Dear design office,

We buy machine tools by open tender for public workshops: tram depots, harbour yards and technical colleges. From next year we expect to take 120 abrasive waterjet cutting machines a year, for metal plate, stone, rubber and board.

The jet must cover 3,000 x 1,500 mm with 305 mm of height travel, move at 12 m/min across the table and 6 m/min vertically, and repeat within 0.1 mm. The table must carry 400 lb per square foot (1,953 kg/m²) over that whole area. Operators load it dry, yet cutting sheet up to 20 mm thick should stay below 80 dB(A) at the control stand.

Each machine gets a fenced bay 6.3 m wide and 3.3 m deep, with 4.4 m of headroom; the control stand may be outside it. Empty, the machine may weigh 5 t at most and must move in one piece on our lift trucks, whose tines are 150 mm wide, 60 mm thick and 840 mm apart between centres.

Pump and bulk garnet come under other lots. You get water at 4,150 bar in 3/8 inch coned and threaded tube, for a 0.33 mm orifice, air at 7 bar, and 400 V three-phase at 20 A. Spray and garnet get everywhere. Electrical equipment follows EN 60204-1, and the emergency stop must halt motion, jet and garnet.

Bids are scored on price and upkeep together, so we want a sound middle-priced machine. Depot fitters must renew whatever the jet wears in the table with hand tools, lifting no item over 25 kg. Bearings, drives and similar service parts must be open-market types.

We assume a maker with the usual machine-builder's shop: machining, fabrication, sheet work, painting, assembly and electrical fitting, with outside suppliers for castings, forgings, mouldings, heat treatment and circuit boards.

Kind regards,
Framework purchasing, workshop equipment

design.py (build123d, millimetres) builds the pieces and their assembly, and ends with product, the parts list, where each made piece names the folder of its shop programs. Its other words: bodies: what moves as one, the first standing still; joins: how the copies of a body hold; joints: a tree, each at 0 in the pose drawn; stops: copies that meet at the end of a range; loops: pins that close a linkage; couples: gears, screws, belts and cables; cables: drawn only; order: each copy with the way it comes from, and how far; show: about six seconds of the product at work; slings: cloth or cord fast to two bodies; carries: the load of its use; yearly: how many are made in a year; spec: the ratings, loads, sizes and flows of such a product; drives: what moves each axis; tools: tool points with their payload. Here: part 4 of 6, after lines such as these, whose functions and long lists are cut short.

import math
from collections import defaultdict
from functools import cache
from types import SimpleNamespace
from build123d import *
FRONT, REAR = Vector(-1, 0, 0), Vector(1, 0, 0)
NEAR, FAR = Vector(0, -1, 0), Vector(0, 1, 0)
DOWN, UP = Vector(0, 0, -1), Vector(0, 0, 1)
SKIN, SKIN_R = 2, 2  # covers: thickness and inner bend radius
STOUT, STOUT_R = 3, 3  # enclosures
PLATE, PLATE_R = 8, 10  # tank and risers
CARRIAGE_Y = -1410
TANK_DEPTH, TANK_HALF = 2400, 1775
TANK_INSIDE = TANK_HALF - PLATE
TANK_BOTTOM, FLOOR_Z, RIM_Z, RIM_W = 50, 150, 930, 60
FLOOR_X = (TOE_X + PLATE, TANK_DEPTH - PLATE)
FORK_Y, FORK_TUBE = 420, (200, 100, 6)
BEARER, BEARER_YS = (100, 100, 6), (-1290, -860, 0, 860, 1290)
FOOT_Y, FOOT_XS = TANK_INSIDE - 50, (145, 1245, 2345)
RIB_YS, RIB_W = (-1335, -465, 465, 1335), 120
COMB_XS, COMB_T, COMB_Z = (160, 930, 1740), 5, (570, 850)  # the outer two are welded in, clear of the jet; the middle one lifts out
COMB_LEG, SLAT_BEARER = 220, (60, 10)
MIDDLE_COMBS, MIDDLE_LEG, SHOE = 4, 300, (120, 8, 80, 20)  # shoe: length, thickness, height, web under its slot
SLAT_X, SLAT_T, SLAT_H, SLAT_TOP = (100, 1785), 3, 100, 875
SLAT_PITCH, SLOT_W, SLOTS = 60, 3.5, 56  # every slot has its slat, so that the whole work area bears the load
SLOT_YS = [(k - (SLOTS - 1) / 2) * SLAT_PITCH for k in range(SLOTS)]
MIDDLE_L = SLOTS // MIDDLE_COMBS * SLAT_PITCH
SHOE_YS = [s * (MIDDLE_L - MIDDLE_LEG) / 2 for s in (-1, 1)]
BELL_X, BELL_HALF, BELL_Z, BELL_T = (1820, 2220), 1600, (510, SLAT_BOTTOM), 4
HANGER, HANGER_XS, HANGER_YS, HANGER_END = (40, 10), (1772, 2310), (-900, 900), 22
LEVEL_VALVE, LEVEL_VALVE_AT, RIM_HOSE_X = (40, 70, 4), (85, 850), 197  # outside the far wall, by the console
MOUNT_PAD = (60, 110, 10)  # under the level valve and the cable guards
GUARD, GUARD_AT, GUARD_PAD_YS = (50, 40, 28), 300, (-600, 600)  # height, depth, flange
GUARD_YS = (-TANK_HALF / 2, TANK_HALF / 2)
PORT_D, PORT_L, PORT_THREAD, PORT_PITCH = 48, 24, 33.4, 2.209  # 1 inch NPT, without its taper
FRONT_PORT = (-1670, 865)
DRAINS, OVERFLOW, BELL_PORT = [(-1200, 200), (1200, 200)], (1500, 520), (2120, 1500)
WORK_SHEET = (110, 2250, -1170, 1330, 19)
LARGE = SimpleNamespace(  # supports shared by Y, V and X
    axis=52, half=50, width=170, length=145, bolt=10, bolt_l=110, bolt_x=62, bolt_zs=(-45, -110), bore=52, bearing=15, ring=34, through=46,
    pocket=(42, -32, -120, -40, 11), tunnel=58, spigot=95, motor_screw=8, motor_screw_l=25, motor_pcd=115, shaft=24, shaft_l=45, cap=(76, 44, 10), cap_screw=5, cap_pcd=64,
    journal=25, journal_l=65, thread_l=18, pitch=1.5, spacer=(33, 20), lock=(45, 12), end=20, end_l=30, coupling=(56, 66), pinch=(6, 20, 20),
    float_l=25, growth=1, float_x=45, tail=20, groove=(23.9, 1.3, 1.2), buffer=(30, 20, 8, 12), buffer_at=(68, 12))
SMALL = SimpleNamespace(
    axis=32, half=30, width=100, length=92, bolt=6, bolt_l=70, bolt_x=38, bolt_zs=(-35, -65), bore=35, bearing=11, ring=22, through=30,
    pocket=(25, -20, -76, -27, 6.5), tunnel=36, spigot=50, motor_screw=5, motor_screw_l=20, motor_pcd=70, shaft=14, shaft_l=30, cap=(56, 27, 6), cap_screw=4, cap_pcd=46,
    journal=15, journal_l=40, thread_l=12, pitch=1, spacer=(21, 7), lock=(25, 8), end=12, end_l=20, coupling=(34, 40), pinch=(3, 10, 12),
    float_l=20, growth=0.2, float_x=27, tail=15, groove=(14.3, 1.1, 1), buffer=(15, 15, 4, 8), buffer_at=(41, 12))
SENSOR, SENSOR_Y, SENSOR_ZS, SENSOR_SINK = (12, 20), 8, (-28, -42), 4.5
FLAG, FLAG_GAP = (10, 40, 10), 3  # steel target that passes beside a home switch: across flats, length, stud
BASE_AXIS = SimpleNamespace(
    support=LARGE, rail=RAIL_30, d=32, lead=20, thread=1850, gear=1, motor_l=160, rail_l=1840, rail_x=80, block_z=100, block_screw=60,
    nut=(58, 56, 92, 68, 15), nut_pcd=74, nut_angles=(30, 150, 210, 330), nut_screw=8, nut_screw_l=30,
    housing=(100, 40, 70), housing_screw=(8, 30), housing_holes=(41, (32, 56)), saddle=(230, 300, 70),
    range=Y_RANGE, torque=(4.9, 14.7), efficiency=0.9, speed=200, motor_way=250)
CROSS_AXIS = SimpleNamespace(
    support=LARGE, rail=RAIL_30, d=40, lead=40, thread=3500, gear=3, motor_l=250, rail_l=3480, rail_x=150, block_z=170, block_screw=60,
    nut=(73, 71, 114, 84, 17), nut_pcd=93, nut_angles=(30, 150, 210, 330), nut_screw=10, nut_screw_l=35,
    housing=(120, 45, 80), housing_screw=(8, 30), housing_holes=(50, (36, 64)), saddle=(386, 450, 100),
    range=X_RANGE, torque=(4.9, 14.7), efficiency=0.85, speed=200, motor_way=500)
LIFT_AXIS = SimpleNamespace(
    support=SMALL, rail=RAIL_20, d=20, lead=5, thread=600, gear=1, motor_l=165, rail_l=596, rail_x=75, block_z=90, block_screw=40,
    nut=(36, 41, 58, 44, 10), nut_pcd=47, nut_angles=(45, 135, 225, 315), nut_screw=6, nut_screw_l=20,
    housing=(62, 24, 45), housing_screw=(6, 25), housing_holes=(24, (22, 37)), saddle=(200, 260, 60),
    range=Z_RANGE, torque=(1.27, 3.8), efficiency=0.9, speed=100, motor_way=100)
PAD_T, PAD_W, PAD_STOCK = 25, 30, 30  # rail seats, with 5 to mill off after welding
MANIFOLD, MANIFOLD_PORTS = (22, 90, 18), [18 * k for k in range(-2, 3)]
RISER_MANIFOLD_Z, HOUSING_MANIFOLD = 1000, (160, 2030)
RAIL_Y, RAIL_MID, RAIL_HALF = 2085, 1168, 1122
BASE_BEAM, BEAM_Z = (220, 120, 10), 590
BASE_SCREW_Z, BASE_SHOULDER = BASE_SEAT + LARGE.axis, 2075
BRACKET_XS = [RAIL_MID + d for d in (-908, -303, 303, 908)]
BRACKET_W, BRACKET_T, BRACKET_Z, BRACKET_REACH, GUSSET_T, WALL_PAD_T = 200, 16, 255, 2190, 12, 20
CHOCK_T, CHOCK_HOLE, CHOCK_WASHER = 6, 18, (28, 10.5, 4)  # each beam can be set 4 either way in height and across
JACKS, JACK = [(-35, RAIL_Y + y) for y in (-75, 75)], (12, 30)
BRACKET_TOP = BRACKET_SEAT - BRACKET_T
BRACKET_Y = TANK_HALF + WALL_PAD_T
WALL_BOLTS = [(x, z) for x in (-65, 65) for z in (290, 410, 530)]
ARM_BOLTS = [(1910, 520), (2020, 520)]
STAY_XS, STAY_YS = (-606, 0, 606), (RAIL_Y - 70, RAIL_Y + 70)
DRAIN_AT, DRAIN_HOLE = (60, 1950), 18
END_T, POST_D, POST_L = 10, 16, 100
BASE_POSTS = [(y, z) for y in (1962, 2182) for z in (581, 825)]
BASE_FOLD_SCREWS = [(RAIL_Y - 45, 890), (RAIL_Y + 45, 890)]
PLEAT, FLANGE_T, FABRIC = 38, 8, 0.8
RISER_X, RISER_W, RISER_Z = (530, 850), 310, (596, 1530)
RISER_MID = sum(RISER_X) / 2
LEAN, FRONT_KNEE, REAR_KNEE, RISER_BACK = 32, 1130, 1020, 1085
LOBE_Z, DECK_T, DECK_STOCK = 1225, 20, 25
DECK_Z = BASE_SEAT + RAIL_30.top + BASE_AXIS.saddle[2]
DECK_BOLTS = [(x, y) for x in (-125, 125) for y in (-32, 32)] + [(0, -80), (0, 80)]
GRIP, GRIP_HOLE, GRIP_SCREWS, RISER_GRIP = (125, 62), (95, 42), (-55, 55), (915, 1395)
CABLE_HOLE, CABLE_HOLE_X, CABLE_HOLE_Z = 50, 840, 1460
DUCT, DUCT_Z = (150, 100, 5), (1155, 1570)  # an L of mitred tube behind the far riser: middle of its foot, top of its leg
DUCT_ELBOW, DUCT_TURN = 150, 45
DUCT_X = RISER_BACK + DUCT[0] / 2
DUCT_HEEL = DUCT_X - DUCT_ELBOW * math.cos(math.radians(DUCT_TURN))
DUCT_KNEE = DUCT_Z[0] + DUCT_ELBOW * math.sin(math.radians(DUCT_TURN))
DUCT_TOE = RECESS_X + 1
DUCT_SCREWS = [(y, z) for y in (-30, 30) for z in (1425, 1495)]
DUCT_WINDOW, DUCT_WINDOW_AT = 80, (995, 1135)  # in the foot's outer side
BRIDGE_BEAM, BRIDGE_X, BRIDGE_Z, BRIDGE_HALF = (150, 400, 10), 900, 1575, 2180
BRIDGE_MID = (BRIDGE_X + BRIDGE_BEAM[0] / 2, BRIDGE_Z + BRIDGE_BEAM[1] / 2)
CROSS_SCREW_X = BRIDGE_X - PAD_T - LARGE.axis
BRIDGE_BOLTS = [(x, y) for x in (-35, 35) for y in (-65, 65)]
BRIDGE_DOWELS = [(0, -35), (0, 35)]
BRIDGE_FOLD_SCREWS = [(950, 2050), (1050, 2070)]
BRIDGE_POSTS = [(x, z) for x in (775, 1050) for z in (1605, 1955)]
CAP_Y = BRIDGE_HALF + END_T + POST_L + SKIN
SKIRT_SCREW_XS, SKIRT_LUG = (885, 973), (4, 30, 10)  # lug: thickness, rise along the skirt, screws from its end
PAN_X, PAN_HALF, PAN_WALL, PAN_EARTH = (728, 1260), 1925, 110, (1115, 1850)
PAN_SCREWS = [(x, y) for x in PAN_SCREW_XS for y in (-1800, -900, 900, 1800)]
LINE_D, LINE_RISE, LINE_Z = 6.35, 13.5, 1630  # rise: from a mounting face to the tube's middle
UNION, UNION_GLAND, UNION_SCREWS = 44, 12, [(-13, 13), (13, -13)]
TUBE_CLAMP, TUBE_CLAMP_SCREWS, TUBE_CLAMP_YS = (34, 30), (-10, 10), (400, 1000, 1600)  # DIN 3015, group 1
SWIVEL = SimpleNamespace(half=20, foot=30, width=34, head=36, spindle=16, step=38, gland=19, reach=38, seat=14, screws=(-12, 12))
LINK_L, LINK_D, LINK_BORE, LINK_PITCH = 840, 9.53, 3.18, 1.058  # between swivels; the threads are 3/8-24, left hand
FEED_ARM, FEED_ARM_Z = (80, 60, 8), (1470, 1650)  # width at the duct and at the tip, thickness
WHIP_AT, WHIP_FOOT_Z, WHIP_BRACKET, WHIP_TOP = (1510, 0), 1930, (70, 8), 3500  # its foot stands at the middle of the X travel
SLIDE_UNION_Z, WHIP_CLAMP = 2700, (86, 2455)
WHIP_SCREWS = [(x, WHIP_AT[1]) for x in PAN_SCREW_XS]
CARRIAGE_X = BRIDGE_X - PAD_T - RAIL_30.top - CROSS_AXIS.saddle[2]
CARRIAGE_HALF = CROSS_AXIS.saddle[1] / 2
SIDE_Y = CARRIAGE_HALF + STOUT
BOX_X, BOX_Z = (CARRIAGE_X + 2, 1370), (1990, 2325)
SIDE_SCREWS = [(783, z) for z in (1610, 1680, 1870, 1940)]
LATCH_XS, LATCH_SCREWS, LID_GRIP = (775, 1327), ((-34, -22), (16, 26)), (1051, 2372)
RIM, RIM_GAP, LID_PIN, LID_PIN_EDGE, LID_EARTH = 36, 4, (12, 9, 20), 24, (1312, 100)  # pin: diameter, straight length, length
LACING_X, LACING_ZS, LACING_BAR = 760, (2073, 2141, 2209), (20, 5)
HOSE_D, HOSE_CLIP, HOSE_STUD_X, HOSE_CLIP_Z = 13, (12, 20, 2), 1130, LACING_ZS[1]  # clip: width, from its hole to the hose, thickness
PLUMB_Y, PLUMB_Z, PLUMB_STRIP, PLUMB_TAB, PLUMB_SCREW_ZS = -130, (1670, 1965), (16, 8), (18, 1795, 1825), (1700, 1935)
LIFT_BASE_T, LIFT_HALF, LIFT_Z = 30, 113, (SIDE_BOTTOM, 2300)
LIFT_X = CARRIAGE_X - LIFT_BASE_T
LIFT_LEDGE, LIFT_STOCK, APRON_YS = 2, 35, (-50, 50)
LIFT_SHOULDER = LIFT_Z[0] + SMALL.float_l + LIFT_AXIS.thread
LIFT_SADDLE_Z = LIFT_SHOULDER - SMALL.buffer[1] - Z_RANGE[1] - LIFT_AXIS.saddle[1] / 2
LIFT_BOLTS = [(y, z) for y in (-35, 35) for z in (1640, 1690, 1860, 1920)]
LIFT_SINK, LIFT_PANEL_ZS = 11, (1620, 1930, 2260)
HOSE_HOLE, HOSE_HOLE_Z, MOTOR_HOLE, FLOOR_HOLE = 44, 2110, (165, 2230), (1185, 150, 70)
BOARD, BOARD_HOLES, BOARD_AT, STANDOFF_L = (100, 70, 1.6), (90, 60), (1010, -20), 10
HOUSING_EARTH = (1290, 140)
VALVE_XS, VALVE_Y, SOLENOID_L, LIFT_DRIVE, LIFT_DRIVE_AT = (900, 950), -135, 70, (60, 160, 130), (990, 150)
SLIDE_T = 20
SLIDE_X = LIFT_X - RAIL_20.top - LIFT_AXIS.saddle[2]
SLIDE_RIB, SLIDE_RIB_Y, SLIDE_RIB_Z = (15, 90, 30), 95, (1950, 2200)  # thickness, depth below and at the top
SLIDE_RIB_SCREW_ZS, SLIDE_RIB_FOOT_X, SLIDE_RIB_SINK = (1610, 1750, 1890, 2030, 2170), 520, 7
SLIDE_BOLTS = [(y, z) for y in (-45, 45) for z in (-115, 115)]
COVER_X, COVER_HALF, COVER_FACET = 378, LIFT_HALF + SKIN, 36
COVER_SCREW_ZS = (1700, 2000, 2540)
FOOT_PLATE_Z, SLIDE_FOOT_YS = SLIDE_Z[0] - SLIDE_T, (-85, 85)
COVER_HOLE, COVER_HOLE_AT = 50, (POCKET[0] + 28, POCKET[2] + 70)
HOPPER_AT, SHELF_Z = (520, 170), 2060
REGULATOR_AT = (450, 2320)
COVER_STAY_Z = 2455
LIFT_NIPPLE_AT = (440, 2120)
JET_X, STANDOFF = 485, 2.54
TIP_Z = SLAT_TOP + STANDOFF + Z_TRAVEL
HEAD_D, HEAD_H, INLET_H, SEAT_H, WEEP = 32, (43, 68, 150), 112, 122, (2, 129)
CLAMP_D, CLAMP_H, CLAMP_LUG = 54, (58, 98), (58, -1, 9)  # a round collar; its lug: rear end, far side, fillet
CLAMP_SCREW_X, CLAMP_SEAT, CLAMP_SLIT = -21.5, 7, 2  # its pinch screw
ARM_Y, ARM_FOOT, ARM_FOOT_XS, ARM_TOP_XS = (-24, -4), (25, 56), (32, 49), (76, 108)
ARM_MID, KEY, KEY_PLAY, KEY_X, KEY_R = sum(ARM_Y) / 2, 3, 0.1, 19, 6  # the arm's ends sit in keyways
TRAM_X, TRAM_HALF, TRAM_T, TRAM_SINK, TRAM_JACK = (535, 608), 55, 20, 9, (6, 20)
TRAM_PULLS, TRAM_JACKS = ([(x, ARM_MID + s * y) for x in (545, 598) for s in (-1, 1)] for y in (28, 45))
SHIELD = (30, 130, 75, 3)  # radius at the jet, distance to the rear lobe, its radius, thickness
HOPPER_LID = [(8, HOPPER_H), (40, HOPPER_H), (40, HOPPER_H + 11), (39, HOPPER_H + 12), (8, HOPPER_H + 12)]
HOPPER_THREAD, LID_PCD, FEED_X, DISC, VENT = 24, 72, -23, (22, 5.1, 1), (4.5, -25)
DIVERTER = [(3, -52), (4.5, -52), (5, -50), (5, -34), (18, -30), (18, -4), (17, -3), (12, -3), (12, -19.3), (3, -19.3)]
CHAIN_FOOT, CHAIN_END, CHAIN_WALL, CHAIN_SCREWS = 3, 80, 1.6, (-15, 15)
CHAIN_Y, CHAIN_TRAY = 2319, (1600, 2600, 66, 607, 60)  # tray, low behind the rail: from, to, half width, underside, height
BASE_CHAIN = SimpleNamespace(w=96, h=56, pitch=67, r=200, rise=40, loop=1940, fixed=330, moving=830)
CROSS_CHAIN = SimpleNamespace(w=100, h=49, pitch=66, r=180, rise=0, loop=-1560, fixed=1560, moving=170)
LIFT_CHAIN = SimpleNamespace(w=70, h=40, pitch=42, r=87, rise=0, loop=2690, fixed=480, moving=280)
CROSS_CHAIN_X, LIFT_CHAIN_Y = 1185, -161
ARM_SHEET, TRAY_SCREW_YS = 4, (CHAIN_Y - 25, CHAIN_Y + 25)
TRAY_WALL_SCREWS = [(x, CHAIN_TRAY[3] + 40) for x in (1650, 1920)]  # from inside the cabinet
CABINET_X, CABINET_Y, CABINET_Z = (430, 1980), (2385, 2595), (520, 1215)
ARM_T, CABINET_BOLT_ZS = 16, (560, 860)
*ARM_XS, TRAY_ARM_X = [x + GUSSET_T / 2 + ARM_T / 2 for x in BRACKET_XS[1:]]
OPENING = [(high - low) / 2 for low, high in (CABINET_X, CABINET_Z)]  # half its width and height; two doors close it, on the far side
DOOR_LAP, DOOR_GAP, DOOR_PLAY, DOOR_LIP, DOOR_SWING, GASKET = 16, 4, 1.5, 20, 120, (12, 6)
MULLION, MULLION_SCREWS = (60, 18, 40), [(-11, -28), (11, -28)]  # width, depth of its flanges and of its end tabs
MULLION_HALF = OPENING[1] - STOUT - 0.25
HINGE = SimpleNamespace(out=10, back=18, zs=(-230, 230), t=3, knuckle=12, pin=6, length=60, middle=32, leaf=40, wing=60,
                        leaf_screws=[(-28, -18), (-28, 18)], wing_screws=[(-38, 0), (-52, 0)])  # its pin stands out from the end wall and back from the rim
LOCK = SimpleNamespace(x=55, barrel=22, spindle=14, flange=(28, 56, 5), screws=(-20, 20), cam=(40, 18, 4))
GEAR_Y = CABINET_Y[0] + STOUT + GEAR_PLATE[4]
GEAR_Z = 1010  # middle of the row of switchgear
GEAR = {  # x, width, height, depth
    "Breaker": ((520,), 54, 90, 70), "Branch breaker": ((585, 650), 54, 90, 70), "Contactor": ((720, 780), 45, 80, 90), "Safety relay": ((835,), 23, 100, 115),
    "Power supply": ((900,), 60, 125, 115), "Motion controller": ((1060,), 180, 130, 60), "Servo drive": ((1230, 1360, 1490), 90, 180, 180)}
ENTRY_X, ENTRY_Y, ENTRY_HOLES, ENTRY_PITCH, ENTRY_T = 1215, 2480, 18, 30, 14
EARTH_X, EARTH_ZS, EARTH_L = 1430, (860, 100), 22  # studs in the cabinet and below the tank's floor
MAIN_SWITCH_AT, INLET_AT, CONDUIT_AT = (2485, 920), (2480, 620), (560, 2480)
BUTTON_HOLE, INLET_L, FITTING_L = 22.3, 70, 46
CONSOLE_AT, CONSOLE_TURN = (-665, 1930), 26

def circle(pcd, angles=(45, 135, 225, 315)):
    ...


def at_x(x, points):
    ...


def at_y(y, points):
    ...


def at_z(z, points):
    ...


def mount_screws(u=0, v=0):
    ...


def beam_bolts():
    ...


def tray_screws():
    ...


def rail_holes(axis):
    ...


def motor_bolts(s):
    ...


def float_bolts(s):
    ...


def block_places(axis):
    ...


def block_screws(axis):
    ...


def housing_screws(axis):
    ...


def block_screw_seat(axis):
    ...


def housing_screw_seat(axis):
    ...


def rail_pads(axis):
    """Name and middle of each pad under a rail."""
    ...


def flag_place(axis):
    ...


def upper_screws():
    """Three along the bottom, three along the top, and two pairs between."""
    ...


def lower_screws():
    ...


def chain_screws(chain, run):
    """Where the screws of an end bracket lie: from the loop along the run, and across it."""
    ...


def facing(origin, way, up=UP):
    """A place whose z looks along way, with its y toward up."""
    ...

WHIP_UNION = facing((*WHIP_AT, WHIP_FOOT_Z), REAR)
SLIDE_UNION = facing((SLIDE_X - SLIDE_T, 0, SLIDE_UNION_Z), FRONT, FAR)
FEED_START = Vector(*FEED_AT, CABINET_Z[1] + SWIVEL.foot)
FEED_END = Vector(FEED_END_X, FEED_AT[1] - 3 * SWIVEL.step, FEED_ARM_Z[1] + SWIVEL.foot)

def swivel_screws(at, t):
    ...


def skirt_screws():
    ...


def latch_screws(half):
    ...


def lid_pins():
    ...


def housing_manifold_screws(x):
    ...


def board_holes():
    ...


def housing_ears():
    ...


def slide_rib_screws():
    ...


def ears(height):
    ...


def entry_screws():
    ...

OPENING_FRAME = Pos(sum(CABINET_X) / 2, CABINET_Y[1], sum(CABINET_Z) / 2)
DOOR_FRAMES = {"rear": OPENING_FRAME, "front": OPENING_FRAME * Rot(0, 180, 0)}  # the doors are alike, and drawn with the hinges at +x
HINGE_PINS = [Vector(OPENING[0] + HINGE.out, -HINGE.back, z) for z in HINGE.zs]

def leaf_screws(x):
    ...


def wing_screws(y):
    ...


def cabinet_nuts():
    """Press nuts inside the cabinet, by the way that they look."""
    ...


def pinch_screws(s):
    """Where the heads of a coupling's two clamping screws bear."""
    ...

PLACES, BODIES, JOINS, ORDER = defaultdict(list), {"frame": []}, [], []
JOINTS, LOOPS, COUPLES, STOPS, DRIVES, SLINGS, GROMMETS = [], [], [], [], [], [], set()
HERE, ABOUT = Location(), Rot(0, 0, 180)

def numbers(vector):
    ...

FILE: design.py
class Bench:
    """Where pieces go together: a frame to measure from, the body that they become part of, and the steps so far.
    Moves lead from a piece's place outward."""

    def __init__(self, body, frame=HERE, steps=ORDER, name=""):
        self.body, self.frame, self.steps, self.name = body, frame, steps, name

    def at(self, place=HERE, body=None):
        return Bench(body or self.body, self.frame * place, self.steps)

    def aside(self, name, place=HERE, body=None):
        return Bench(body or self.body, self.frame * place, [], name)

    def point(self, p):
        return (self.frame * Pos(*p)).position

    def way(self, v):
        return self.point(v) - self.frame.position

    def copy(self, name, place=HERE, body=None):
        PLACES[name].append(self.frame * place)
        copy = f"{name}-{len(PLACES[name])}"
        BODIES.setdefault(body or self.body, []).append(copy)
        return copy

    def step(self, copies, *moves):
        step = {"put": copies}
        if len(moves) > 1:
            step["path"] = [numbers(self.way(move)) for move in moves]
        elif moves:
            step.update({"from": numbers(self.way(moves[0]).normalized()), "travel": round(moves[0].length, 1)})
        self.steps.append(step)
        return copies

    def put(self, name, place=HERE, *moves, body=None):
        return self.step([self.copy(name, place, body)], *moves)[0]

    def row(self, name, places, *moves):
        return self.step([self.copy(name, place) for place in places], *moves)

    def weld(self, name, place, move, *onto):
        copy = self.put(name, place, move)
        JOINS.extend([copy, other, "weld"] for other in onto)
        return copy

    def pour(self, name, place, *onto):
        copy = self.put(name, place)
        self.steps[-1]["in_place"] = "poured"
        JOINS.extend([copy, other, "glue"] for other in onto)

    def studs(self, points, way, onto):
        for point in points:
            self.weld("Weld stud", facing(point, way), way * 30, onto)

    def nuts(self, points, way):
        self.row("Nut M6", [Plane(tuple(p), z_dir=way).location for p in points], way * 20)

    def fit(self, group, *moves):
        self.steps.append({"group": group.name, "steps": group.steps})
        self.step(["@" + group.name], *moves)

    def nutted(self, name, place, *rows):
        """A sheet piece with its press nuts, built aside. A row: the way that the nuts look, their points, and their way out."""
        group = self.aside(f"{name.lower()} {len(PLACES[name]) + 1}")
        sheet = group.put(name, place)
        for way, points, *out in rows:
            nuts = group.row("Press nut", [Plane(tuple(p), z_dir=way).location for p in points], way * 10, *out)
            JOINS.extend([nut, sheet, "press"] for nut in nuts)
        return group, sheet

    def grommet(self, hole, t, point, way, wall, *out):
        """Its flange lies at point, on the face that looks along way."""
        GROMMETS.add((hole, t))
        JOINS.append([self.put(f"Grommet {hole}x{t}", Plane(tuple(point), z_dir=way).location, way * (t + 8), *out), wall, "snap"])

    def earth(self, point, way, t, *out):
        """An earth bolt through t of sheet, with its nut behind."""
        place = Plane(tuple(point), z_dir=way).location
        self.put("Earth bolt", place, way * 400)
        self.put("Nut M6", place * Pos(0, 0, -t) * Rot(180, 0, 0), -way * 20, *out)

    def screw(self, kind, d, length, heads, way, window=None, out=()):
        """A window is a point in a hollow, and the way out from there."""
        name, back = f"{kind} screw M{d}x{length}", -way * (length + 2)
        places = [Plane(tuple(p), z_dir=-way).location for p in heads]
        if window is None:
            self.row(name, places, back, *out)
        else:
            for place in places:
                self.put(name, place, back, Vector(window[0]) - place.position - back, window[1])


def build_tank(shop):
    floor = shop.put("Tank floor")
    forks = [shop.weld("Fork tube", Pos(0, y, 0), DOWN * 150, floor) for y in (-FORK_Y, FORK_Y)]
    for y in BEARER_YS:
        shop.weld("Floor bearer", Pos(0, y, 0), DOWN * 150, floor)
    for y in (-FOOT_Y, FOOT_Y):
        bearer = shop.weld("Foot bearer", Pos(0, y, 0), DOWN * 150, floor)
        for x in FOOT_XS:
            shop.weld("Foot plate", Pos(x, y, TANK_BOTTOM), DOWN * 50, bearer)
    front = shop.weld("Front wall", HERE, FRONT * 300, floor, *forks)
    stays = [shop.weld("Front rib", Pos(0, y, 0), REAR * 300, front, floor) for y in RIB_YS]
    rear = shop.weld("Rear wall", HERE, REAR * 300, floor, *forks)
    for y in RIB_YS:
        shop.weld("End rib", Pos(FLOOR_X[1], y, 0) * Rot(0, 0, -90), FRONT * 300, rear, floor)
    for y in HANGER_YS:
        shop.weld("Hanger lug", Pos(0, y, 0), FRONT * 150, rear)
    shop.weld("Weir", HERE, FRONT * 150, rear)
    guard_pads, pad = [middle + y for middle in GUARD_YS for y in GUARD_PAD_YS], MOUNT_PAD[2]
    for y in guard_pads:
        shop.weld("Mounting pad", facing((TANK_DEPTH, y, GUARD_AT), REAR), REAR * 50, rear)
    combs = [shop.weld("Slat comb", Pos(x, 0, 0), UP * 800, floor, *more) for x, more in zip(COMB_XS[::2], (stays, ()))]
    ledges = [shop.weld("Slat bearer", Pos(COMB_XS[0] - COMB_T / 2 - SLAT_BEARER[0], 0, 0), UP * 200, combs[0]),
              shop.weld("Rear slat bearer", Pos(COMB_XS[2] + COMB_T / 2, 0, 0), UP * 200, combs[1])]
    quarters = [(k - (MIDDLE_COMBS - 1) / 2) * MIDDLE_L for k in range(MIDDLE_COMBS)]
    for y in quarters:
        for dy in SHOE_YS:
            shop.weld("Comb shoe", Pos(COMB_XS[1], y + dy, FLOOR_Z + PLATE), UP * 800, floor)
    for side, name in ((1, "Far end wall"), (-1, "Near end wall")):
        half = side_of(shop, side)
        ribs = [half.weld("End rib", Pos(x - RAIL_MID, TANK_INSIDE, 0), FAR * 300, floor) for x in BRACKET_XS]
        wall = shop.weld(name, HERE, FAR * side * 300, floor, front, rear, *ribs, *combs)
        for x in BRACKET_XS:
            half.weld("Wall pad", Pos(x - RAIL_MID, 0, 0), FAR * 50, wall)
        if side > 0:
            shop.weld("Mounting pad", facing(*at_y(TANK_HALF, [LEVEL_VALVE_AT]), FAR), FAR * 50, wall)
    for x, way, wall, ports in ((0, FRONT, front, [FRONT_PORT]), (TANK_DEPTH, REAR, rear, [*DRAINS, OVERFLOW])):
        for port in at_x(x, ports):
            shop.weld("Port socket", facing(port, way), way * 40, wall)
            shop.put("Overflow tail" if port[1:] == OVERFLOW else "Port plug", facing(Vector(port) + way * PORT_L, way), way * 20)
    shop.row("Cable guard", [Pos(0, y, 0) for y in GUARD_YS], REAR * 60)
    shop.screw("Button", 6, 10, at_x(TANK_DEPTH + pad + SKIN, [hole for y in guard_pads for hole in mount_screws(y, GUARD_AT)]), FRONT)
    shop.put("Level valve", facing(*at_y(TANK_HALF + pad, [LEVEL_VALVE_AT]), FAR), FAR * 50)
    shop.screw("Button", 6, 12, at_y(TANK_HALF + pad + LEVEL_VALVE[2], mount_screws(*LEVEL_VALVE_AT)), NEAR)
    unit = shop.aside("air bell")
    bell = unit.put("Air bell")
    for y in HANGER_YS:
        unit.weld("Bell hanger", Pos(0, y, 0), UP * 50, bell)
    unit.weld("Port socket", Pos(*BELL_PORT, BELL_Z[1]), UP * 50, bell)
    unit.put("Bell nipple", Pos(*BELL_PORT, BELL_Z[1] + PORT_L), UP * 30)
    shop.fit(unit, UP * 500)
    shop.screw("Cap", 10, 20, [(x, y, BELL_Z[1] + HANGER[1]) for x in HANGER_XS for y in HANGER_YS], DOWN)
    for x in FOOT_XS:
        for y in (-FOOT_Y, FOOT_Y):
            foot = shop.aside(f"foot {len(PLACES['Levelling foot']) + 1}", Pos(x, y, 0))
            foot.put("Levelling foot")
            foot.put("Thin nut M20", Pos(0, 0, TANK_BOTTOM - 10), UP * 50)
            shop.fit(foot, DOWN * 50)
    for place in (Pos(-SKIN / 2, -TANK_INSIDE, 0), Pos(-SKIN / 2, TANK_INSIDE, 0) * ABOUT):
        JOINS.append([shop.put("Name plate", place, FRONT * 50), front, "glue"])
    middles = shop.row("Middle comb", [Pos(COMB_XS[1], y, 0) for y in quarters], UP * 800)
    JOINS.extend([middle, floor, "rests"] for middle in middles)
    slats = shop.row("Slat", [Pos(0, y, 0) for y in SLOT_YS], UP * 200)
    JOINS.extend([slat, under, "rests"] for k, slat in enumerate(slats) for under in (*ledges, middles[k * MIDDLE_COMBS // SLOTS]))
    sheet = shop.put("Work sheet", Pos(0, 0, SLAT_TOP), UP * 100)
    JOINS.extend([sheet, slat, "rests"] for slat, y in zip(slats, SLOT_YS) if WORK_SHEET[2] < y < WORK_SHEET[3])
    return slats


def side_of(shop, side):
    """The near side is the far side turned about the middle of the base rails."""
    return shop.at(Pos(RAIL_MID, 0, 0) * (HERE if side > 0 else ABOUT))


def weld_pads(bench, axis, beam):
    """Rail seats and bearing seats; the weldment is stress-relieved at 600 C, then they are face-milled to one plane on a gantry mill, ground and drilled in line."""
    seats = [(name, x, axis.thread / 2 + z) for x in (-axis.rail_x, axis.rail_x) for name, z in rail_pads(axis)]
    for name, x, z in seats + [("Motor pad", 0, 0), ("Bearing pad", 0, axis.thread)]:
        bench.weld(name, Pos(x, -LARGE.axis, z), FAR * 100, beam)


def build_drive(bench, axis, kind, label, joint, moves, station, saddle_name):
    """Two profile rails, a ball screw between a thrust pair and a floating bearing, and its servo. The saddle stands at station."""
    s, r, rotor = axis.support, axis.rail, f"{label} screw"
    named = (lambda name: name) if s is LARGE else (lambda name: "Lift " + name.lower())
    moving = bench.at(Pos(0, 0, station), moves)

    for x in (-axis.rail_x, axis.rail_x):
        rail = bench.at(Pos(x, -s.axis, axis.thread / 2))
        rail.put(f"{kind} rail", HERE, FAR * 150)
        rail.screw("Cap", r.screw, r.screw_l, [(0, r.h - r.sink, z) for z in rail_holes(axis)], NEAR)
    for x, z in block_places(axis):
        run = (axis.thread + axis.rail_l + r.block[1]) / 2 + 15 - station - z
        moving.put(f"{kind} guide block", Pos(x, -s.axis, z) * Rot(0, 180 * (z > 0), 0), UP * run, FAR * 250)

    unit = bench.aside(f"{label} screw unit")
    nut_face = station - axis.housing[2] / 2
    screw, nut = unit.step([unit.copy(f"{kind} ball screw", HERE, rotor), unit.copy(f"{kind} ball nut", Pos(0, 0, nut_face), moves)])
    unit.put(f"{kind} nut housing", Pos(0, 0, station), UP * (axis.thread + 80 - station), body=moves)
    unit.at(body=moves).screw("Cap", axis.nut_screw, axis.nut_screw_l, at_z(nut_face - axis.nut[4], circle(axis.nut_pcd, axis.nut_angles)), UP)

    head = unit.aside(f"{label} motor block")
    head.put(named("Motor block"))
    pair = Pos(0, 0, -2 * s.bearing)
    head.step([head.copy(named("Thrust bearing outer ring"), pair), head.copy(named("Thrust bearing inner ring"), pair, rotor)], UP * 40)
    head.put(named("Bearing cap"), HERE, UP * 20)
    head.screw("Cap", s.cap_screw, s.cap[2] + 10, at_z(s.cap[2], circle(s.cap_pcd)), DOWN)
    buffers = [head.put(named("Buffer"), Pos(*s.buffer_at, 0), UP * 20)]
    head.put("Home switch", Pos(-s.width / 2, 0, 0), FRONT * 20)
    head.screw("Cap", 4, 16, [(SENSOR_SINK - s.width / 2 - SENSOR[0], SENSOR_Y, z) for z in SENSOR_ZS], REAR)
    unit.fit(head, DOWN * (s.journal_l + s.end_l + 30))
    spacer_z = -2 * s.bearing - s.spacer[1]
    unit.put(named("Bearing spacer"), Pos(0, 0, spacer_z), DOWN * s.length, body=rotor)
    unit.put(named("Lock nut"), Pos(0, 0, spacer_z - s.lock[1]), DOWN * s.length, body=rotor)

    tail = unit.at(Pos(0, 0, axis.thread))
    outer, _ = tail.step([tail.copy(named("Tail bearing outer ring")), tail.copy(named("Tail bearing inner ring"), HERE, rotor)], UP * 30)
    tail.put(named("Circlip"), Pos(0, 0, s.bearing), UP * 20, body=rotor)
    end = tail.aside(f"{label} bearing block")
    end.put(named("Bearing block"))
    buffers.append(end.put("Buffer" if s is LARGE else "Lift stop", Pos(*s.buffer_at, 0) * Rot(180, 0, 0), DOWN * 20))
    tail.fit(end, UP * 60)
    bench.fit(unit, FAR * 300)
    bench.screw("Cap", s.bolt, s.bolt_l, at_y(s.half - s.bolt - 1, motor_bolts(s) + [(x, z + axis.thread) for x, z in float_bolts(s)]), NEAR)

    motor, flange = bench.aside(f"{label} servo"), Pos(0, 0, -s.length)
    by = motor.step([motor.copy(f"{kind} servo", flange), motor.copy(f"{kind} servo shaft", flange, rotor)])
    coupling = motor.put(named("Coupling"), Pos(0, 0, -s.journal_l), UP * 50, body=rotor)
    motor.at(Pos(0, 0, -s.journal_l), rotor).screw("Cap", *s.pinch[:2], pinch_screws(s), NEAR)
    bench.fit(motor, DOWN * axis.motor_way)
    bench.screw("Cap", s.motor_screw, s.motor_screw_l, at_z(-s.length - 10, circle(s.motor_pcd)), UP)
    JOINS.extend([[coupling, by[1], "clamp"], [coupling, screw, "clamp"]])

    saddle = moving.put(saddle_name, HERE, FAR * 200)
    moving.screw("Cap", r.screw, axis.block_screw, at_y(block_screw_seat(axis), block_screws(axis)), NEAR)
    moving.screw("Cap", *axis.housing_screw, at_y(housing_screw_seat(axis), housing_screws(axis)), NEAR)
    moving.put("Home flag", Pos(*flag_place(axis)) * Rot(0, 0, 90), DOWN * (FLAG[2] + 2), FAR * 120)

    newtons = 2 * math.pi * axis.gear * axis.efficiency / axis.lead * 1000
    JOINTS.append({"name": rotor, "type": "hinge", "on": bench.body, "moves": rotor, "at": numbers(bench.point((0, 0, 0))), "axis": numbers(bench.way(UP))})
    COUPLES.append({"follows": rotor, "drive": joint, "ratio": 360 / axis.lead, "between": [screw, nut], "unit": True})
    DRIVES.append({"joint": joint, "by": by, "rated": round(axis.torque[0] * newtons, -1), "peak": round(axis.torque[1] * newtons, -1), "speed": axis.speed, "brake": axis is LIFT_AXIS})
    STOPS.extend({"joint": joint, "at": at, "between": [saddle, buffer]} for at, buffer in zip(axis.range[::-1], buffers))


def base_drive_frame(side):
    return facing((BASE_SHOULDER, side * RAIL_Y, BASE_SCREW_Z), FRONT)


CROSS_DRIVE_FRAME = facing((CROSS_SCREW_X, CROSS_AXIS.thread / 2, BRIDGE_MID[1]), NEAR, FRONT)
LIFT_DRIVE_FRAME = facing((LIFT_X - SMALL.axis, CARRIAGE_Y, LIFT_SHOULDER), DOWN, FRONT)


def build_base_rail(shop, side, label):
    """The beam is set level, straight and parallel with the other on eight jack screws; resin chocks then take up the errors of tank and brackets."""
    half, tops = side_of(shop, side), []
    for k, x in enumerate(BRACKET_XS):
        bracket = half.aside(f"{label} bracket {k + 1}", Pos(x - RAIL_MID, 0, 0))
        foot = bracket.put("Bracket foot")
        top = bracket.weld("Bracket top", HERE, FAR * 50, foot)
        bracket.weld("Bracket gusset", HERE, (FAR + DOWN) * 300, foot, top)
        bracket.screw("Set", *JACK, at_z(BEAM_Z - JACK[1], JACKS), UP)
        tops.append(top)
        half.fit(bracket, FAR * 100)
        half.screw("Cap", 12, 35, [(x + dx - RAIL_MID, BRACKET_Y + BRACKET_T, z) for dx, z in WALL_BOLTS], NEAR)

    weldment = shop.aside(f"{label} beam")
    ends = side_of(weldment, side)
    beam = ends.put("Base beam")
    weld_pads(weldment.at(base_drive_frame(side)), BASE_AXIS, beam)
    for way in (FRONT, REAR):
        plate = ends.weld("Base end plate", Pos(way * (RAIL_HALF + END_T / 2)), way * 50, beam)
        for post in at_x(way.X * (RAIL_HALF + END_T), BASE_POSTS):
            ends.weld("Cover post", facing(post, way), way * 50, plate)
    shop.fit(weldment, UP * 500)
    for x, top in zip(BRACKET_XS, tops):
        half.pour("Resin chock", Pos(x - RAIL_MID, 0, 0), top, beam)
    heads = at_z(BRACKET_TOP - CHOCK_WASHER[2], beam_bolts())
    half.row("Chock washer", [Pos(*head) for head in heads], DOWN * 20)
    half.screw("Cap", 10, 40, heads, UP)
    half.grommet(DRAIN_HOLE, SKIN, (*DRAIN_AT, BEAM_Z - SKIN), DOWN, half.put("Bellows tray", HERE, FAR * 350))
    half.row("Tray stay", [Pos(x, 0, 0) for x in STAY_XS], DOWN * 100, FAR * 300)
    half.screw("Cap", 6, 16, at_z(BEAM_Z - SKIN - STOUT, tray_screws()), UP)
    build_drive(shop.at(base_drive_frame(side)), BASE_AXIS, "Base", label, "Y", "bridge", BASE_SHOULDER - RISER_MID, "Base saddle")


def riser_window(side, high=False):
    return (RISER_GRIP[0], 0, RISER_GRIP[1]) if high else (RISER_MID, 0, REAR_KNEE + 30), FAR * side * 250


def build_riser(shop, side, label):
    here = shop.at(Pos(0, side * RAIL_Y, 0), "bridge")
    riser, out, plate_y = here.aside(f"{label} riser"), FAR * side, side * (RISER_W - PLATE) / 2
    inner = riser.put("Ducted inner plate" if side > 0 else "Riser inner plate", Pos(0, -plate_y, 0))
    front = riser.weld("Riser front", HERE, out * 320, inner)
    rear = riser.weld("Ducted riser rear" if side > 0 else "Riser rear", HERE, out * 320, inner)
    deck = riser.weld("Riser deck", HERE, out * 320, inner, front, rear)
    frame = riser.weld("Riser frame", Pos(0, plate_y, 0), out * 50, front, rear, deck)
    top = riser.weld("Riser top", HERE, UP * 50, inner, frame, rear)
    riser.weld("Skirt lug", Pos(sum(SKIRT_SCREW_XS) / 2, -side * RAIL_Y, 0) * (HERE if side > 0 else ABOUT), UP * 50, top)
    fix_by_ears(riser.at(facing((RISER_X[1], 0, RISER_MANIFOLD_Z), REAR, FAR)), "Grease manifold", MANIFOLD[1])
    dowels = riser.row("Dowel", [Pos(BRIDGE_MID[0] + x, y, RISER_Z[1] + 2) for x, y in BRIDGE_DOWELS], UP * 30)
    JOINS.extend([dowel, top, "press"] for dowel in dowels)
    if side > 0:
        duct = riser.aside("duct")
        tube = duct.put("Cable duct", Pos(DUCT_X, 0, DUCT_KNEE))
        elbow = duct.weld("Duct elbow", Pos(DUCT_HEEL, 0, DUCT_Z[0]) * Rot(0, DUCT_TURN, 0), DOWN * 150, tube)
        foot = duct.weld("Duct foot", Pos(DUCT_TOE, 0, DUCT_Z[0]) * Rot(0, 90, 0), FRONT * 100, elbow)
        duct.weld("Chain arm", HERE, FAR * 50, elbow)
        duct.weld("Feed arm", Pos(0, -RAIL_Y, 0), REAR * 50, tube)
        duct.grommet(DUCT_WINDOW, DUCT[2], *at_y(DUCT[1] / 2, [DUCT_WINDOW_AT]), FAR, foot)
        riser.fit(duct, REAR * 250)
        riser.screw("Cap", 5, 16, at_x(RISER_BACK - PLATE, DUCT_SCREWS), REAR, riser_window(side, high=True))
        riser.grommet(CABLE_HOLE, PLATE + DUCT[2], (RISER_BACK - PLATE, 0, CABLE_HOLE_Z), FRONT, tube, FRONT * 120 + DOWN * 60, out * 250)
        riser.grommet(CABLE_HOLE, DECK_T, (CABLE_HOLE_X, 0, RISER_Z[1] + DECK_T), UP, top)
    here.fit(riser, UP * 400)
    here.screw("Cap", 12, 40, [(RISER_MID + x, y, DECK_Z + DECK_T) for x, y in DECK_BOLTS], DOWN, riser_window(side))
    for way, wall in zip((FRONT, REAR), RISER_X):
        here.screw("Cap", 6, 16, [(wall - way.X * PLATE, y - RAIL_Y, z) for y, z in BASE_FOLD_SCREWS], way, riser_window(side))


def fix_by_ears(bench, name, height, length=10, way=50):
    bench.put(name, HERE, UP * way)
    bench.screw("Pan", 4, length, [(0, y, 2) for y in ears(height)], DOWN)


def fix_union(bench, place, t, kind, length):
    union = bench.at(place)
    union.put("Water union", HERE, UP * 50)
    union.screw(kind, 6, length, at_z(-t, UNION_SCREWS), UP)


def fix_tube_clamp(bench, length):
    bench.put("Tube clamp", HERE, UP * 50)
    bench.screw("Cap", 6, length, [(x, 0, 2 * LINE_RISE) for x in TUBE_CLAMP_SCREWS], DOWN)


def build_bridge(shop):
    here = shop.at(body="bridge")
    weldment = here.aside("bridge beam")
    beam = weldment.put("Bridge beam")
    weld_pads(weldment.at(CROSS_DRIVE_FRAME), CROSS_AXIS, beam)
    for way in (NEAR, FAR):
        weldment.weld("Bridge foot", Pos(BRIDGE_MID[0], way.Y * RAIL_Y, BRIDGE_Z - PAD_T), DOWN * 50, beam)
        plate = weldment.weld("Bridge end plate", Pos(way * (BRIDGE_HALF + END_T / 2)), way * 50, beam)
        for post in at_y(way.Y * (BRIDGE_HALF + END_T), BRIDGE_POSTS):
            weldment.weld("Cover post", facing(post, way), way * 50, plate)
    here.fit(weldment, UP * 100)
    for side in (-1, 1):
        here.at(Pos(0, side * RAIL_Y, 0)).screw("Cap", 12, 40, [(BRIDGE_MID[0] + x, y, RISER_Z[1]) for x, y in BRIDGE_BOLTS], UP, riser_window(side, high=True))
    pan = here.aside("bridge pan")
    pan.put("Bridge pan")
    pan.earth((*PAN_EARTH, BRIDGE_Z), UP, STOUT)
    for y in TUBE_CLAMP_YS:
        clamp = pan.at(facing((PAN_X[1], y, LINE_Z), REAR, FAR))
        fix_tube_clamp(clamp, 35)
        clamp.row("Nut M6", [Pos(x, 0, -STOUT) * Rot(180, 0, 0) for x in TUBE_CLAMP_SCREWS], DOWN * 20)
    here.fit(pan, REAR * 500)
    here.screw("Button", 6, 12, at_z(BRIDGE_Z - STOUT, PAN_SCREWS), UP)
    foot = here.aside("whip foot")
    foot.put("Whip bracket")
    fix_union(foot, WHIP_UNION, WHIP_BRACKET[1], "Button", 16)
    here.fit(foot, DOWN * 5, REAR * 600)
    here.screw("Button", 6, 20, at_z(BRIDGE_Z - STOUT - WHIP_BRACKET[1], WHIP_SCREWS), UP)
    build_drive(here.at(CROSS_DRIVE_FRAME), CROSS_AXIS, "Bridge", "X", "X", "carriage", CROSS_AXIS.thread / 2 - CARRIAGE_Y, "Carriage")


def weld_latch_side(bench, name, way, half, onto):
    group, side = bench.nutted(name, Pos(way * (SIDE_Y - STOUT / 2)), (-way, at_y(way.Y * CARRIAGE_HALF, latch_screws(half))))
    bench.fit(group, way * 50)
    JOINS.append([side, onto, "weld"])
    return side


def build_carriage(shop):
    here = shop.at(Pos(0, CARRIAGE_Y, 0), "carriage")
    here.put("Lift base", HERE, FRONT * 100)
    here.screw("Cap", 10, 40, at_x(LIFT_X + LIFT_SINK, LIFT_BOLTS), REAR)
    build_drive(shop.at(LIFT_DRIVE_FRAME, "carriage"), LIFT_AXIS, "Lift", "Z", "Z", "slide", LIFT_SHOULDER - LIFT_SADDLE_Z, "Lift saddle")
    here.put("Lift apron", HERE, FRONT * 150)
    here.screw("Button", 5, 10, [(LIFT_X + LIFT_BASE_T / 2, y, LIFT_Z[0] - SKIN) for y in APRON_YS], UP)
    for way in (NEAR, FAR):
        here.put("Lift panel", Pos(way * (LIFT_HALF + SKIN / 2)), way * 20, FRONT * 150)
        here.screw("Button", 5, 10, [(LIFT_X + LIFT_BASE_T / 2, way.Y * COVER_HALF, z) for z in LIFT_PANEL_ZS], -way)
    here.put("Plumb strip", HERE, FRONT * 150)
    here.screw("Cap", 5, 16, [(CARRIAGE_X - PLUMB_STRIP[1], PLUMB_Y, z) for z in PLUMB_SCREW_ZS], REAR)

    floor, ledge = BOX_Z[0] + STOUT, BOX_Z[1] - RIM_GAP / 2
    housing, shell = here.nutted("Housing shell", HERE, (DOWN, at_z(BOX_Z[0], housing_ears())), (FRONT, housing_manifold_screws(BOX_X[1] - STOUT), UP * 350))
    walls = [weld_latch_side(housing, "Housing side", way, 0, shell) for way in (NEAR, FAR)]
    box = housing.weld("Chain box", HERE, FRONT * 50, shell)
    rim = housing.weld("Housing rim", HERE, UP * 50, shell, *walls)
    stud = Vector(HOSE_STUD_X, SIDE_Y, HOSE_CLIP_Z)
    housing.studs([stud], FAR, walls[1])
    housing.put("Hose clip", facing(stud, FAR), FAR * 30)
    housing.nuts([stud + FAR * HOSE_CLIP[2]], FAR)
    housing.row("Lid pin", [Pos(*pin, ledge) for pin in lid_pins()], UP * 30)
    housing.nuts(at_z(ledge - STOUT, lid_pins()), DOWN)
    JOINS.append([housing.put("Lid gasket", HERE, UP * 30), rim, "glue"])
    fix_by_ears(housing.at(facing((BOX_X[1], *HOUSING_MANIFOLD), REAR, FAR)), "Grease manifold", MANIFOLD[1])
    for name, at, wall in (("Hose entry", (LIFT_CHAIN_Y, HOSE_HOLE_Z), box), ("Motor entry", MOTOR_HOLE, shell)):
        JOINS.append([housing.put(name, facing((BOX_X[0] + STOUT, *at), REAR), REAR * 80, NEAR * at[0], UP * 300), wall, "snap"])
    housing.earth((*HOUSING_EARTH, floor), UP, STOUT)
    posts = [(BOARD_AT[0] + x, BOARD_AT[1] + y) for x, y in board_holes()]
    housing.row("Standoff", [Pos(*post, floor) for post in posts], UP * 350)
    housing.put("Valve board", Pos(*BOARD_AT, floor + STANDOFF_L), UP * 350)
    housing.screw("Pan", 3, 6, at_z(floor + STANDOFF_L + BOARD[2], posts), DOWN)
    for x in VALVE_XS:
        fix_by_ears(housing.at(Pos(x, VALVE_Y, floor)), "Solenoid valve", SOLENOID_L, way=350)
    fix_by_ears(housing.at(Pos(*LIFT_DRIVE_AT, floor) * Rot(0, 0, 90)), "Lift servo drive", LIFT_DRIVE[1], way=350)
    here.fit(housing, UP * 900)
    for way in (NEAR, FAR):
        here.screw("Button", 6, 16, at_y(way.Y * SIDE_Y, SIDE_SCREWS), -way)


def build_head(bench):
    head = bench.aside("cutting head")
    body = head.put("Head body")
    head.put("Mixing chamber", HERE, UP * 60)
    head.put("Orifice", HERE, UP * 40)
    head.put("Nozzle body", HERE, UP * 30)
    head.put("Jet valve", HERE, UP * 30)
    head.put("Garnet inlet", facing((-HEAD_D / 2, 0, INLET_H), FRONT), FRONT * 20)
    head.put("Mixing tube", HERE, DOWN * 70)
    head.put("Tube spacer", HERE, DOWN * 45)
    head.put("Nozzle nut", HERE, DOWN * 60)
    clamp = head.put("Head clamp", HERE, DOWN * 110)
    head.screw("Cap", 5, 20, [(CLAMP_SCREW_X, -CLAMP_SEAT, sum(CLAMP_H) / 2)], FAR)
    JOINS.append([clamp, body, "clamp"])
    bench.fit(head, FRONT * 200)
    bench.put("Spray shield", Pos(0, 0, CLAMP_H[0] - SHIELD[3]), DOWN * 70)
    bench.screw("Cap", 6, 55, [(x, ARM_MID, CLAMP_H[0] - SHIELD[3]) for x in ARM_FOOT_XS], UP)

def build_slide(shop):
    here, tip = shop.at(Pos(0, CARRIAGE_Y, 0), "slide"), Pos(JET_X, 0, TIP_Z)
    slide = here.aside("slide plate")
    slide.put("Slide foot")
    slide.put("Slide plate", HERE, UP * 50)
    slide.screw("Cap", 8, 35, [(SLIDE_X - SLIDE_T / 2, y, FOOT_PLATE_Z) for y in SLIDE_FOOT_YS], UP)
    slide.row("Slide rib", [Pos(0, s * SLIDE_RIB_Y, 0) for s in (-1, 1)], FRONT * 200)
    slide.screw("Cap", 6, 25, at_x(SLIDE_X - SLIDE_RIB_SINK, slide_rib_screws()), FRONT)
    slide.screw("Cap", 6, 35, [(SLIDE_RIB_FOOT_X, s * SLIDE_RIB_Y, FOOT_PLATE_Z) for s in (-1, 1)], UP)
    mount = slide.aside("head mount")
    mount.put("Tram plate")
    mount.put("Head arm", tip, DOWN * 50)
    mount.screw("Cap", 8, 25, [(JET_X + x, ARM_MID, FOOT_PLATE_Z - TRAM_SINK) for x in ARM_TOP_XS], DOWN)
    slide.fit(mount, DOWN * 50)
    slide.screw("Cap", 6, 35, at_z(FOOT_PLATE_Z - TRAM_T, TRAM_PULLS), UP)
    slide.screw("Set", *TRAM_JACK, at_z(FOOT_PLATE_Z - TRAM_JACK[1], TRAM_JACKS), UP)
    fix_tube_clamp(slide.at(facing((SLIDE_X - SLIDE_T, *WHIP_CLAMP), FRONT)), 40)
    fix_union(slide, SLIDE_UNION, SLIDE_T, "Cap", 30)
    slide.put("Cover stay", facing((SLIDE_X - SLIDE_T, 0, COVER_STAY_Z), FRONT), FRONT * 50)
    slide.screw("Cap", 6, 30, [(SLIDE_X, 0, COVER_STAY_Z)], FRONT)
    here.fit(slide, FRONT * 200)
    here.screw("Cap", 8, 35, [(SLIDE_X - SLIDE_T, y, LIFT_SADDLE_Z + z) for y, z in SLIDE_BOLTS], REAR)
    build_head(here.at(tip))

    cover = here.aside("lift cover")
    skin = cover.put("Lift cover")
    cover.weld("Cover lid", HERE, UP * 50, skin)
    cover.weld("Chain pocket", HERE, NEAR * 50, skin)
    cover.weld("Hopper shelf", HERE, FAR * 50, skin)
    for way in (NEAR, FAR):
        cover.grommet(COVER_HOLE, SKIN, (COVER_HOLE_AT[0], way.Y * LIFT_HALF, COVER_HOLE_AT[1]), -way, skin, REAR * 150)
    cover.put("Regulator", facing((REGULATOR_AT[0], COVER_HALF, REGULATOR_AT[1]), FAR), FAR * 120)
    cover.screw("Pan", 4, 8, [(REGULATOR_AT[0], LIFT_HALF, REGULATOR_AT[1] + z) for z in CHAIN_SCREWS], FAR)
    cover.put("Grease nipple", facing(*at_y(COVER_HALF, [LIFT_NIPPLE_AT]), FAR), FAR * 120)
    cover.nuts(at_y(LIFT_HALF, [LIFT_NIPPLE_AT]), NEAR)
    shelf = cover.at(Pos(*HOPPER_AT, SHELF_Z))
    meter = shelf.aside("garnet meter")
    meter.put("Hopper")
    meter.put("Hopper lid", HERE, UP * 20)
    meter.screw("Cap", 4, 20, at_z(HOPPER_LID[-1][1], circle(LID_PCD)), DOWN)
    for name, x in (("Feed nipple", FEED_X), ("Hopper vent", -FEED_X)):
        meter.put(name, Pos(x, 0, HOPPER_LID[-1][1]), UP * 20)
    meter.put("Stopper valve", HERE, UP * 130)
    shelf.fit(meter, UP * 30, FAR * 120)
    outlet = shelf.aside("diverter")
    outlet.put("Diverter")
    outlet.put("Metering disc", Pos(0, 0, DIVERTER[-1][1]), UP * 30)
    shelf.fit(outlet, DOWN * 30)
    here.fit(cover, FRONT * 300)
    here.screw("Button", 6, 12, [(COVER_X, 0, COVER_STAY_Z)], REAR)
    for way in (NEAR, FAR):
        here.screw("Button", 5, 10, [(SLIDE_X - SLIDE_T / 2, way.Y * COVER_HALF, z) for z in COVER_SCREW_ZS], -way)


def control(bench, operator, contacts, t):
    """A 22 mm control in a panel t thick, whose face lies on z = 0."""
    bench.put(operator, HERE, UP * 20)
    bench.put(contacts, Pos(0, 0, -t), DOWN * 15)


def build_feed(shop):
    """Two straight tubes and three swivels follow the Y travel without bending; the knee stands to the front, outside the bridge's cap."""
    reach = Vector(FEED_END.X - FEED_START.X, 0, FEED_END.Z - FEED_START.Z)
    knee = reach / 2 + NEAR.cross(reach.normalized()) * math.sqrt(LINK_L ** 2 - reach.length ** 2 / 4)
    lower, upper, at_knee = knee.normalized(), (reach - knee).normalized(), FEED_START + knee + NEAR * SWIVEL.step
    first, second = "lower feed link", "upper feed link"
    feed = shop.aside("feed scissor")

    def swivel(at, way, body, head, *moves):
        feed.step([feed.copy(name, facing(at, way, port), on) for name, (on, port) in (("Swivel body", body), ("Swivel head", head))], *moves)

    swivel(FEED_START, NEAR, ("frame", UP), (first, lower))
    feed.put("Feed link", facing(FEED_START + NEAR * SWIVEL.step, lower, FAR), lower * 50, body=first)
    swivel(at_knee, NEAR, (first, -lower), (second, upper), lower * 50)
    feed.put("Feed link", facing(at_knee + NEAR * SWIVEL.step, upper, FAR), upper * 50, body=second)
    swivel(FEED_END, FAR, ("bridge", UP), (second, -upper), upper * 50)
    shop.fit(feed, UP * 500)
    shop.screw("Button", 6, 12, swivel_screws(FEED_START, STOUT), UP)
    shop.at(body="bridge").screw("Button", 6, 16, swivel_screws(FEED_END, FEED_ARM[2]), UP)
    for name, on, moves, at in (("feed foot", "frame", first, FEED_START), ("feed knee", first, second, at_knee)):
        JOINTS.append({"name": name, "type": "hinge", "on": on, "moves": moves, "at": numbers(at), "axis": numbers(FAR)})
    LOOPS.append({"between": [second, "bridge"], "at": numbers(FEED_END), "axis": numbers(FAR)})


def hang_door(bench, label):
    """On two hinges; a quarter turn of the key swings the cam up from behind the mullion."""
    body, key = f"{label} door", f"{label} door lock"
    door, sheet = bench.at(body=body).nutted("Cabinet door", HERE, (NEAR, wing_screws(DOOR_GAP), NEAR * 20))
    JOINS.append([sheet, door.put("Door gasket", HERE, NEAR * 50), "glue"])
    place = facing((LOCK.x, DOOR_GAP, 0), FAR)
    lock, cam = door.step([door.copy("Door lock", place), door.copy("Door lock cam", place, key)], NEAR * 40)
    door.screw("Pan", 4, 6, [(LOCK.x, DOOR_GAP + SKIN, z) for z in LOCK.screws], NEAR)
    for pin in HINGE_PINS:
        leaf, wing = door.step([door.copy("Hinge leaf", Pos(pin), "frame"), door.copy("Hinge wing", Pos(pin))], REAR * 70)
    door.screw("Pan", 4, 10, wing_screws(DOOR_GAP + SKIN + HINGE.t), NEAR)
    bench.fit(door, REAR * 17, FAR * 100)
    bench.screw("Pan", 4, 10, leaf_screws(OPENING[0] + HINGE.t), FRONT)
    JOINTS.append({"name": body, "type": "hinge", "on": "frame", "moves": body, "at": numbers(bench.point(HINGE_PINS[0])), "axis": numbers(bench.way(DOWN)),
                   "range": [0, DOOR_SWING], "after": {key: 90}, "holds_by": "hand"})
    JOINTS.append({"name": key, "type": "hinge", "on": body, "moves": key, "at": numbers(bench.point(place.position)), "axis": numbers(FAR * bench.way(UP).Z),
                   "range": [0, 90], "holds_by": [cam, lock]})
    STOPS.append({"joint": body, "at": DOOR_SWING, "between": [wing, leaf]})


def build_cabinet(shop):
    (x0, x1), y0, z0 = CABINET_X, CABINET_Y[0], CABINET_Z[0]
    for name, x in [("Cabinet arm", x) for x in ARM_XS] + [("Tray arm", TRAY_ARM_X)]:
        shop.put(name, Pos(x, 0, 0), FAR * 550)
        shop.screw("Cap", 10, 30, at_x(x + ARM_T / 2, ARM_BOLTS), FRONT)
    trough, _ = shop.nutted("Chain tray", HERE, (NEAR, at_y(y0 - SKIN, TRAY_WALL_SCREWS), UP * 40))
    shop.fit(trough, FAR * 150)
    shop.screw("Button", 5, 12, [(TRAY_ARM_X, y, CHAIN_TRAY[3] + SKIN) for y in TRAY_SCREW_YS], DOWN)
    box, _ = shop.nutted("Cabinet", HERE, *[(way, points, FAR * 220) for way, points in cabinet_nuts()])
    gear = box.aside("switchgear")
    gear.put("Gear plate")
    for name, (xs, _, h, _) in GEAR.items():
        for x in xs:
            fix_by_ears(gear.at(facing((x, GEAR_Y, GEAR_Z), FAR)), name, h, 6, 220)
    box.fit(gear, FAR * 220)
    box.earth((EARTH_X, GEAR_Y, EARTH_ZS[0]), FAR, GEAR_Y - y0)
    control(box.at(facing((x0, *MAIN_SWITCH_AT), FRONT)), "Main switch handle", "Main switch", STOUT)
    fix_by_ears(box.at(facing((x1, *INLET_AT), REAR)), "Service inlet", INLET_L)
    fix_by_ears(box.at(facing((*CONDUIT_AT, z0), DOWN, REAR)), "Conduit fitting", FITTING_L)
    box.put("Cable entry", Pos(ENTRY_X, ENTRY_Y, z0 - ENTRY_T), DOWN * 30)
    box.screw("Pan", 4, 20, at_z(z0 - ENTRY_T, entry_screws()), UP)
    shop.put("Earth stud", facing((EARTH_X, TANK_HALF, EARTH_ZS[1]), FAR), FAR * 20)
    shop.fit(box, FAR * 100)
    for length, y, z in zip((16, 20), (y0 + STOUT, GEAR_Y), CABINET_BOLT_ZS):
        shop.screw("Cap", 8, length, [(x, y, z) for x in ARM_XS], NEAR)
    shop.screw("Pan", 4, 10, at_y(y0 + STOUT, TRAY_WALL_SCREWS), NEAR)
    build_feed(shop)
    opening = shop.at(OPENING_FRAME)
    mullion, _ = opening.nutted("Door mullion", HERE, *[(-way, at_z(way.Z * (MULLION_HALF - STOUT), MULLION_SCREWS), NEAR * 30) for way in (DOWN, UP)])
    opening.fit(mullion, FAR * 60)
    for way in (DOWN, UP):
        opening.screw("Pan", 4, 10, at_z(way.Z * OPENING[1], MULLION_SCREWS), -way)
    for label, frame in DOOR_FRAMES.items():
        hang_door(shop.at(frame), label)


def chain_reach(chain):
    return chain.r + chain.h / 2 + CHAIN_FOOT


BASE_CHAIN_FRAME = Pos(BASE_CHAIN.loop, CHAIN_Y, CHAIN_TRAY[3] + SKIN + chain_reach(BASE_CHAIN))
CROSS_CHAIN_FRAME = Pos(CROSS_CHAIN_X, CROSS_CHAIN.loop, BRIDGE_Z + chain_reach(CROSS_CHAIN)) * Rot(0, 0, -90)
LIFT_CHAIN_FRAME = facing((BOX_X[0] - SKIN - chain_reach(LIFT_CHAIN), CARRIAGE_Y + LIFT_CHAIN_Y, LIFT_CHAIN.loop), FRONT, FAR)


def hang_chain(bench, kind, chain, moves, sheets, *way_in):
    """Each end bracket is screwed to a sheet of the thickness given."""
    ends = ((bench.body, chain.fixed, -chain.r, UP, HERE), (moves, chain.moving, chain.r + chain.rise, DOWN, Rot(180, 0, 0)))
    links = bench.copy(f"Energy chain, {kind}")
    brackets = [bench.copy(f"{kind.capitalize()} chain bracket", Pos(CHAIN_END - run, 0, z) * turn, body) for body, run, z, _, turn in ends]
    bench.step([links, *brackets], *way_in)
    JOINS.extend([links, bracket, "snap"] for bracket in brackets)
    SLINGS.append([links, bench.body, moves])
    for (body, run, z, way, _), t in zip(ends, sheets):
        bench.at(body=body).screw("Button", 5, 12 if t > SKIN else 10, at_z(z - way.Z * (chain.h / 2 + CHAIN_FOOT + t), chain_screws(chain, run)), way)


def hang_bellows(bench, name, place, frame, ends, way, moves, *way_in):
    """Ends: the faces that it is screwed to, first on the still body and then on the moving one, which lies toward -way."""
    unit = bench.aside(f"bellows {len(SLINGS) + 1}")
    pleats = unit.put(name, place)
    for end, out, body in zip(ends, (way, -way), (bench.body, moves)):
        JOINS.append([pleats, unit.put(frame, Pos(-out * FLANGE_T / 2) * end, out * 20, body=body), "glue"])
    bench.fit(unit, *way_in)
    SLINGS.append([pleats, bench.body, moves])


def cover_base_rail(shop, side):
    turn = HERE if side > 0 else ABOUT
    for way, end, wall in ((FRONT, "front", RISER_X[0]), (REAR, "rear", RISER_X[1])):
        plate = RAIL_MID + way.X * RAIL_HALF
        place = Pos(side * min(side * wall, side * plate), 0, 0) * turn
        hang_bellows(shop, f"Pleated bellows, base {end}", place, "Base bellows frame", [Pos(x, 0, 0) * turn for x in (plate, wall)], way, "bridge", UP * 400)
        shop.screw("Cap", 6, 16, [(plate + way.X * END_T, side * y, z) for y, z in BASE_FOLD_SCREWS], -way)


def cover_bridge(shop):
    bridge = shop.at(body="bridge")
    for way, end in ((NEAR, "near"), (FAR, "far")):
        plate, wall = way.Y * BRIDGE_HALF, CARRIAGE_Y + way.Y * SIDE_Y
        hang_bellows(bridge, f"Pleated bellows, bridge {end}", Pos(0, min(wall, plate), 0), "Bridge bellows frame", [Pos(0, y, 0) for y in (plate, wall)], way, "carriage", UP * 1000)
        bridge.screw("Cap", 6, 16, at_y(plate + way.Y * END_T, BRIDGE_FOLD_SCREWS), -way)
        shop.at(body="carriage").screw("Button", 6, 10, at_y(wall - way.Y * STOUT, BRIDGE_FOLD_SCREWS), way)


def fit_grip(bench, face, way, t, *out):
    grip = bench.at(facing(face, way))
    grip.put("Grip", HERE, UP * 30)
    grip.screw("Pan", 4, 8 if t > SKIN else 6, [(x, 0, -t) for x in GRIP_SCREWS], UP, out=out)


def close_up(shop):
    for side, label in ((1, "far"), (-1, "near")):
        half, out = side_of(shop, side), FAR * side
        for way, name, turn in ((FRONT, "Left end housing", HERE), (REAR, "Right end housing", ABOUT)):
            face = way.X * (RAIL_HALF + END_T + POST_L + SKIN)
            half.put(name, Pos(face, 0, 0) * turn, way * 250)
            half.screw("Button", 6, 12, at_x(face, BASE_POSTS), -way)
        bridge, y = shop.at(body="bridge"), side * (RAIL_Y + RISER_W / 2 + SKIN)
        panel = bridge.aside(f"{label} service panel")
        panel.put("Service panel", Pos(0, y - side * SKIN / 2, 0))
        fit_grip(panel, (RISER_GRIP[0], y, RISER_GRIP[1]), out, SKIN)
        bridge.fit(panel, out * 60)
        bridge.put("Lower panel", Pos(0, y - side * SKIN / 2, 0), out * 2, UP * 15, out * 100)
        bridge.screw("Button", 5, 8, at_y(y, upper_screws() + lower_screws()), -out)
        cap = bridge.aside(f"{label} cap")
        cap.weld(f"{label.capitalize()} cap skirt", HERE, DOWN * 50, cap.put(f"{label.capitalize()} bridge cap"))
        bridge.fit(cap, out * 400)
        bridge.screw("Button", 6, 12, at_y(side * CAP_Y, BRIDGE_POSTS), -out)
        heads, inward = skirt_screws()
        bridge.screw("Button", 4, 8, [(p.X, side * p.Y, p.Z) for p in heads], Vector(0, side * inward.Y, inward.Z))


def fit_lid(shop):
    here = shop.at(Pos(0, CARRIAGE_Y, 0), "carriage")
    JOINS.append([here.put("Floor entry", Pos(*FLOOR_HOLE[:2], BOX_Z[0] + STOUT), UP * 400), "Housing shell-1", "snap"])
    for way, zs in ((NEAR, LACING_ZS), (FAR, LACING_ZS[::2])):
        here.put("Lacing bar", Pos(way * (CARRIAGE_HALF - LACING_BAR[1] / 2)), REAR * 60 - way * 60, UP * 300)
        here.screw("Button", 5, 8, [(LACING_X, way.Y * SIDE_Y, z) for z in zs], -way)
    here.put("Hose clip", facing((LACING_X, SIDE_Y, HOSE_CLIP_Z), FAR), FAR * 30)
    here.screw("Button", 5, 10, [(LACING_X, SIDE_Y + HOSE_CLIP[2], HOSE_CLIP_Z)], NEAR)
    lid = here.aside("housing lid")
    top = lid.put("Lid top")
    lid.weld("Lid rim", HERE, DOWN * 50, *[weld_latch_side(lid, "Lid side", way, 1, top) for way in (NEAR, FAR)])
    lid.earth((*LID_EARTH, BOX_Z[1] + RIM_GAP / 2), DOWN, STOUT, FRONT * 200, DOWN * 150)
    for way in (NEAR, FAR):
        fit_grip(lid, (LID_GRIP[0], way.Y * SIDE_Y, LID_GRIP[1]), way, STOUT, DOWN * 90, NEAR * 150)
    here.fit(lid, UP * 500)
    for way in (NEAR, FAR):
        for x in LATCH_XS:
            latch = here.at(facing((x, way.Y * SIDE_Y, BOX_Z[1]), way))
            latch.put("Latch", HERE, UP * 30)
            latch.screw("Pan", 4, 10, [(0, y, 3) for half in LATCH_SCREWS for y in half], DOWN)


CONSOLE_FRAME = Pos(*CONSOLE_AT, 0) * Rot(0, 0, CONSOLE_TURN)
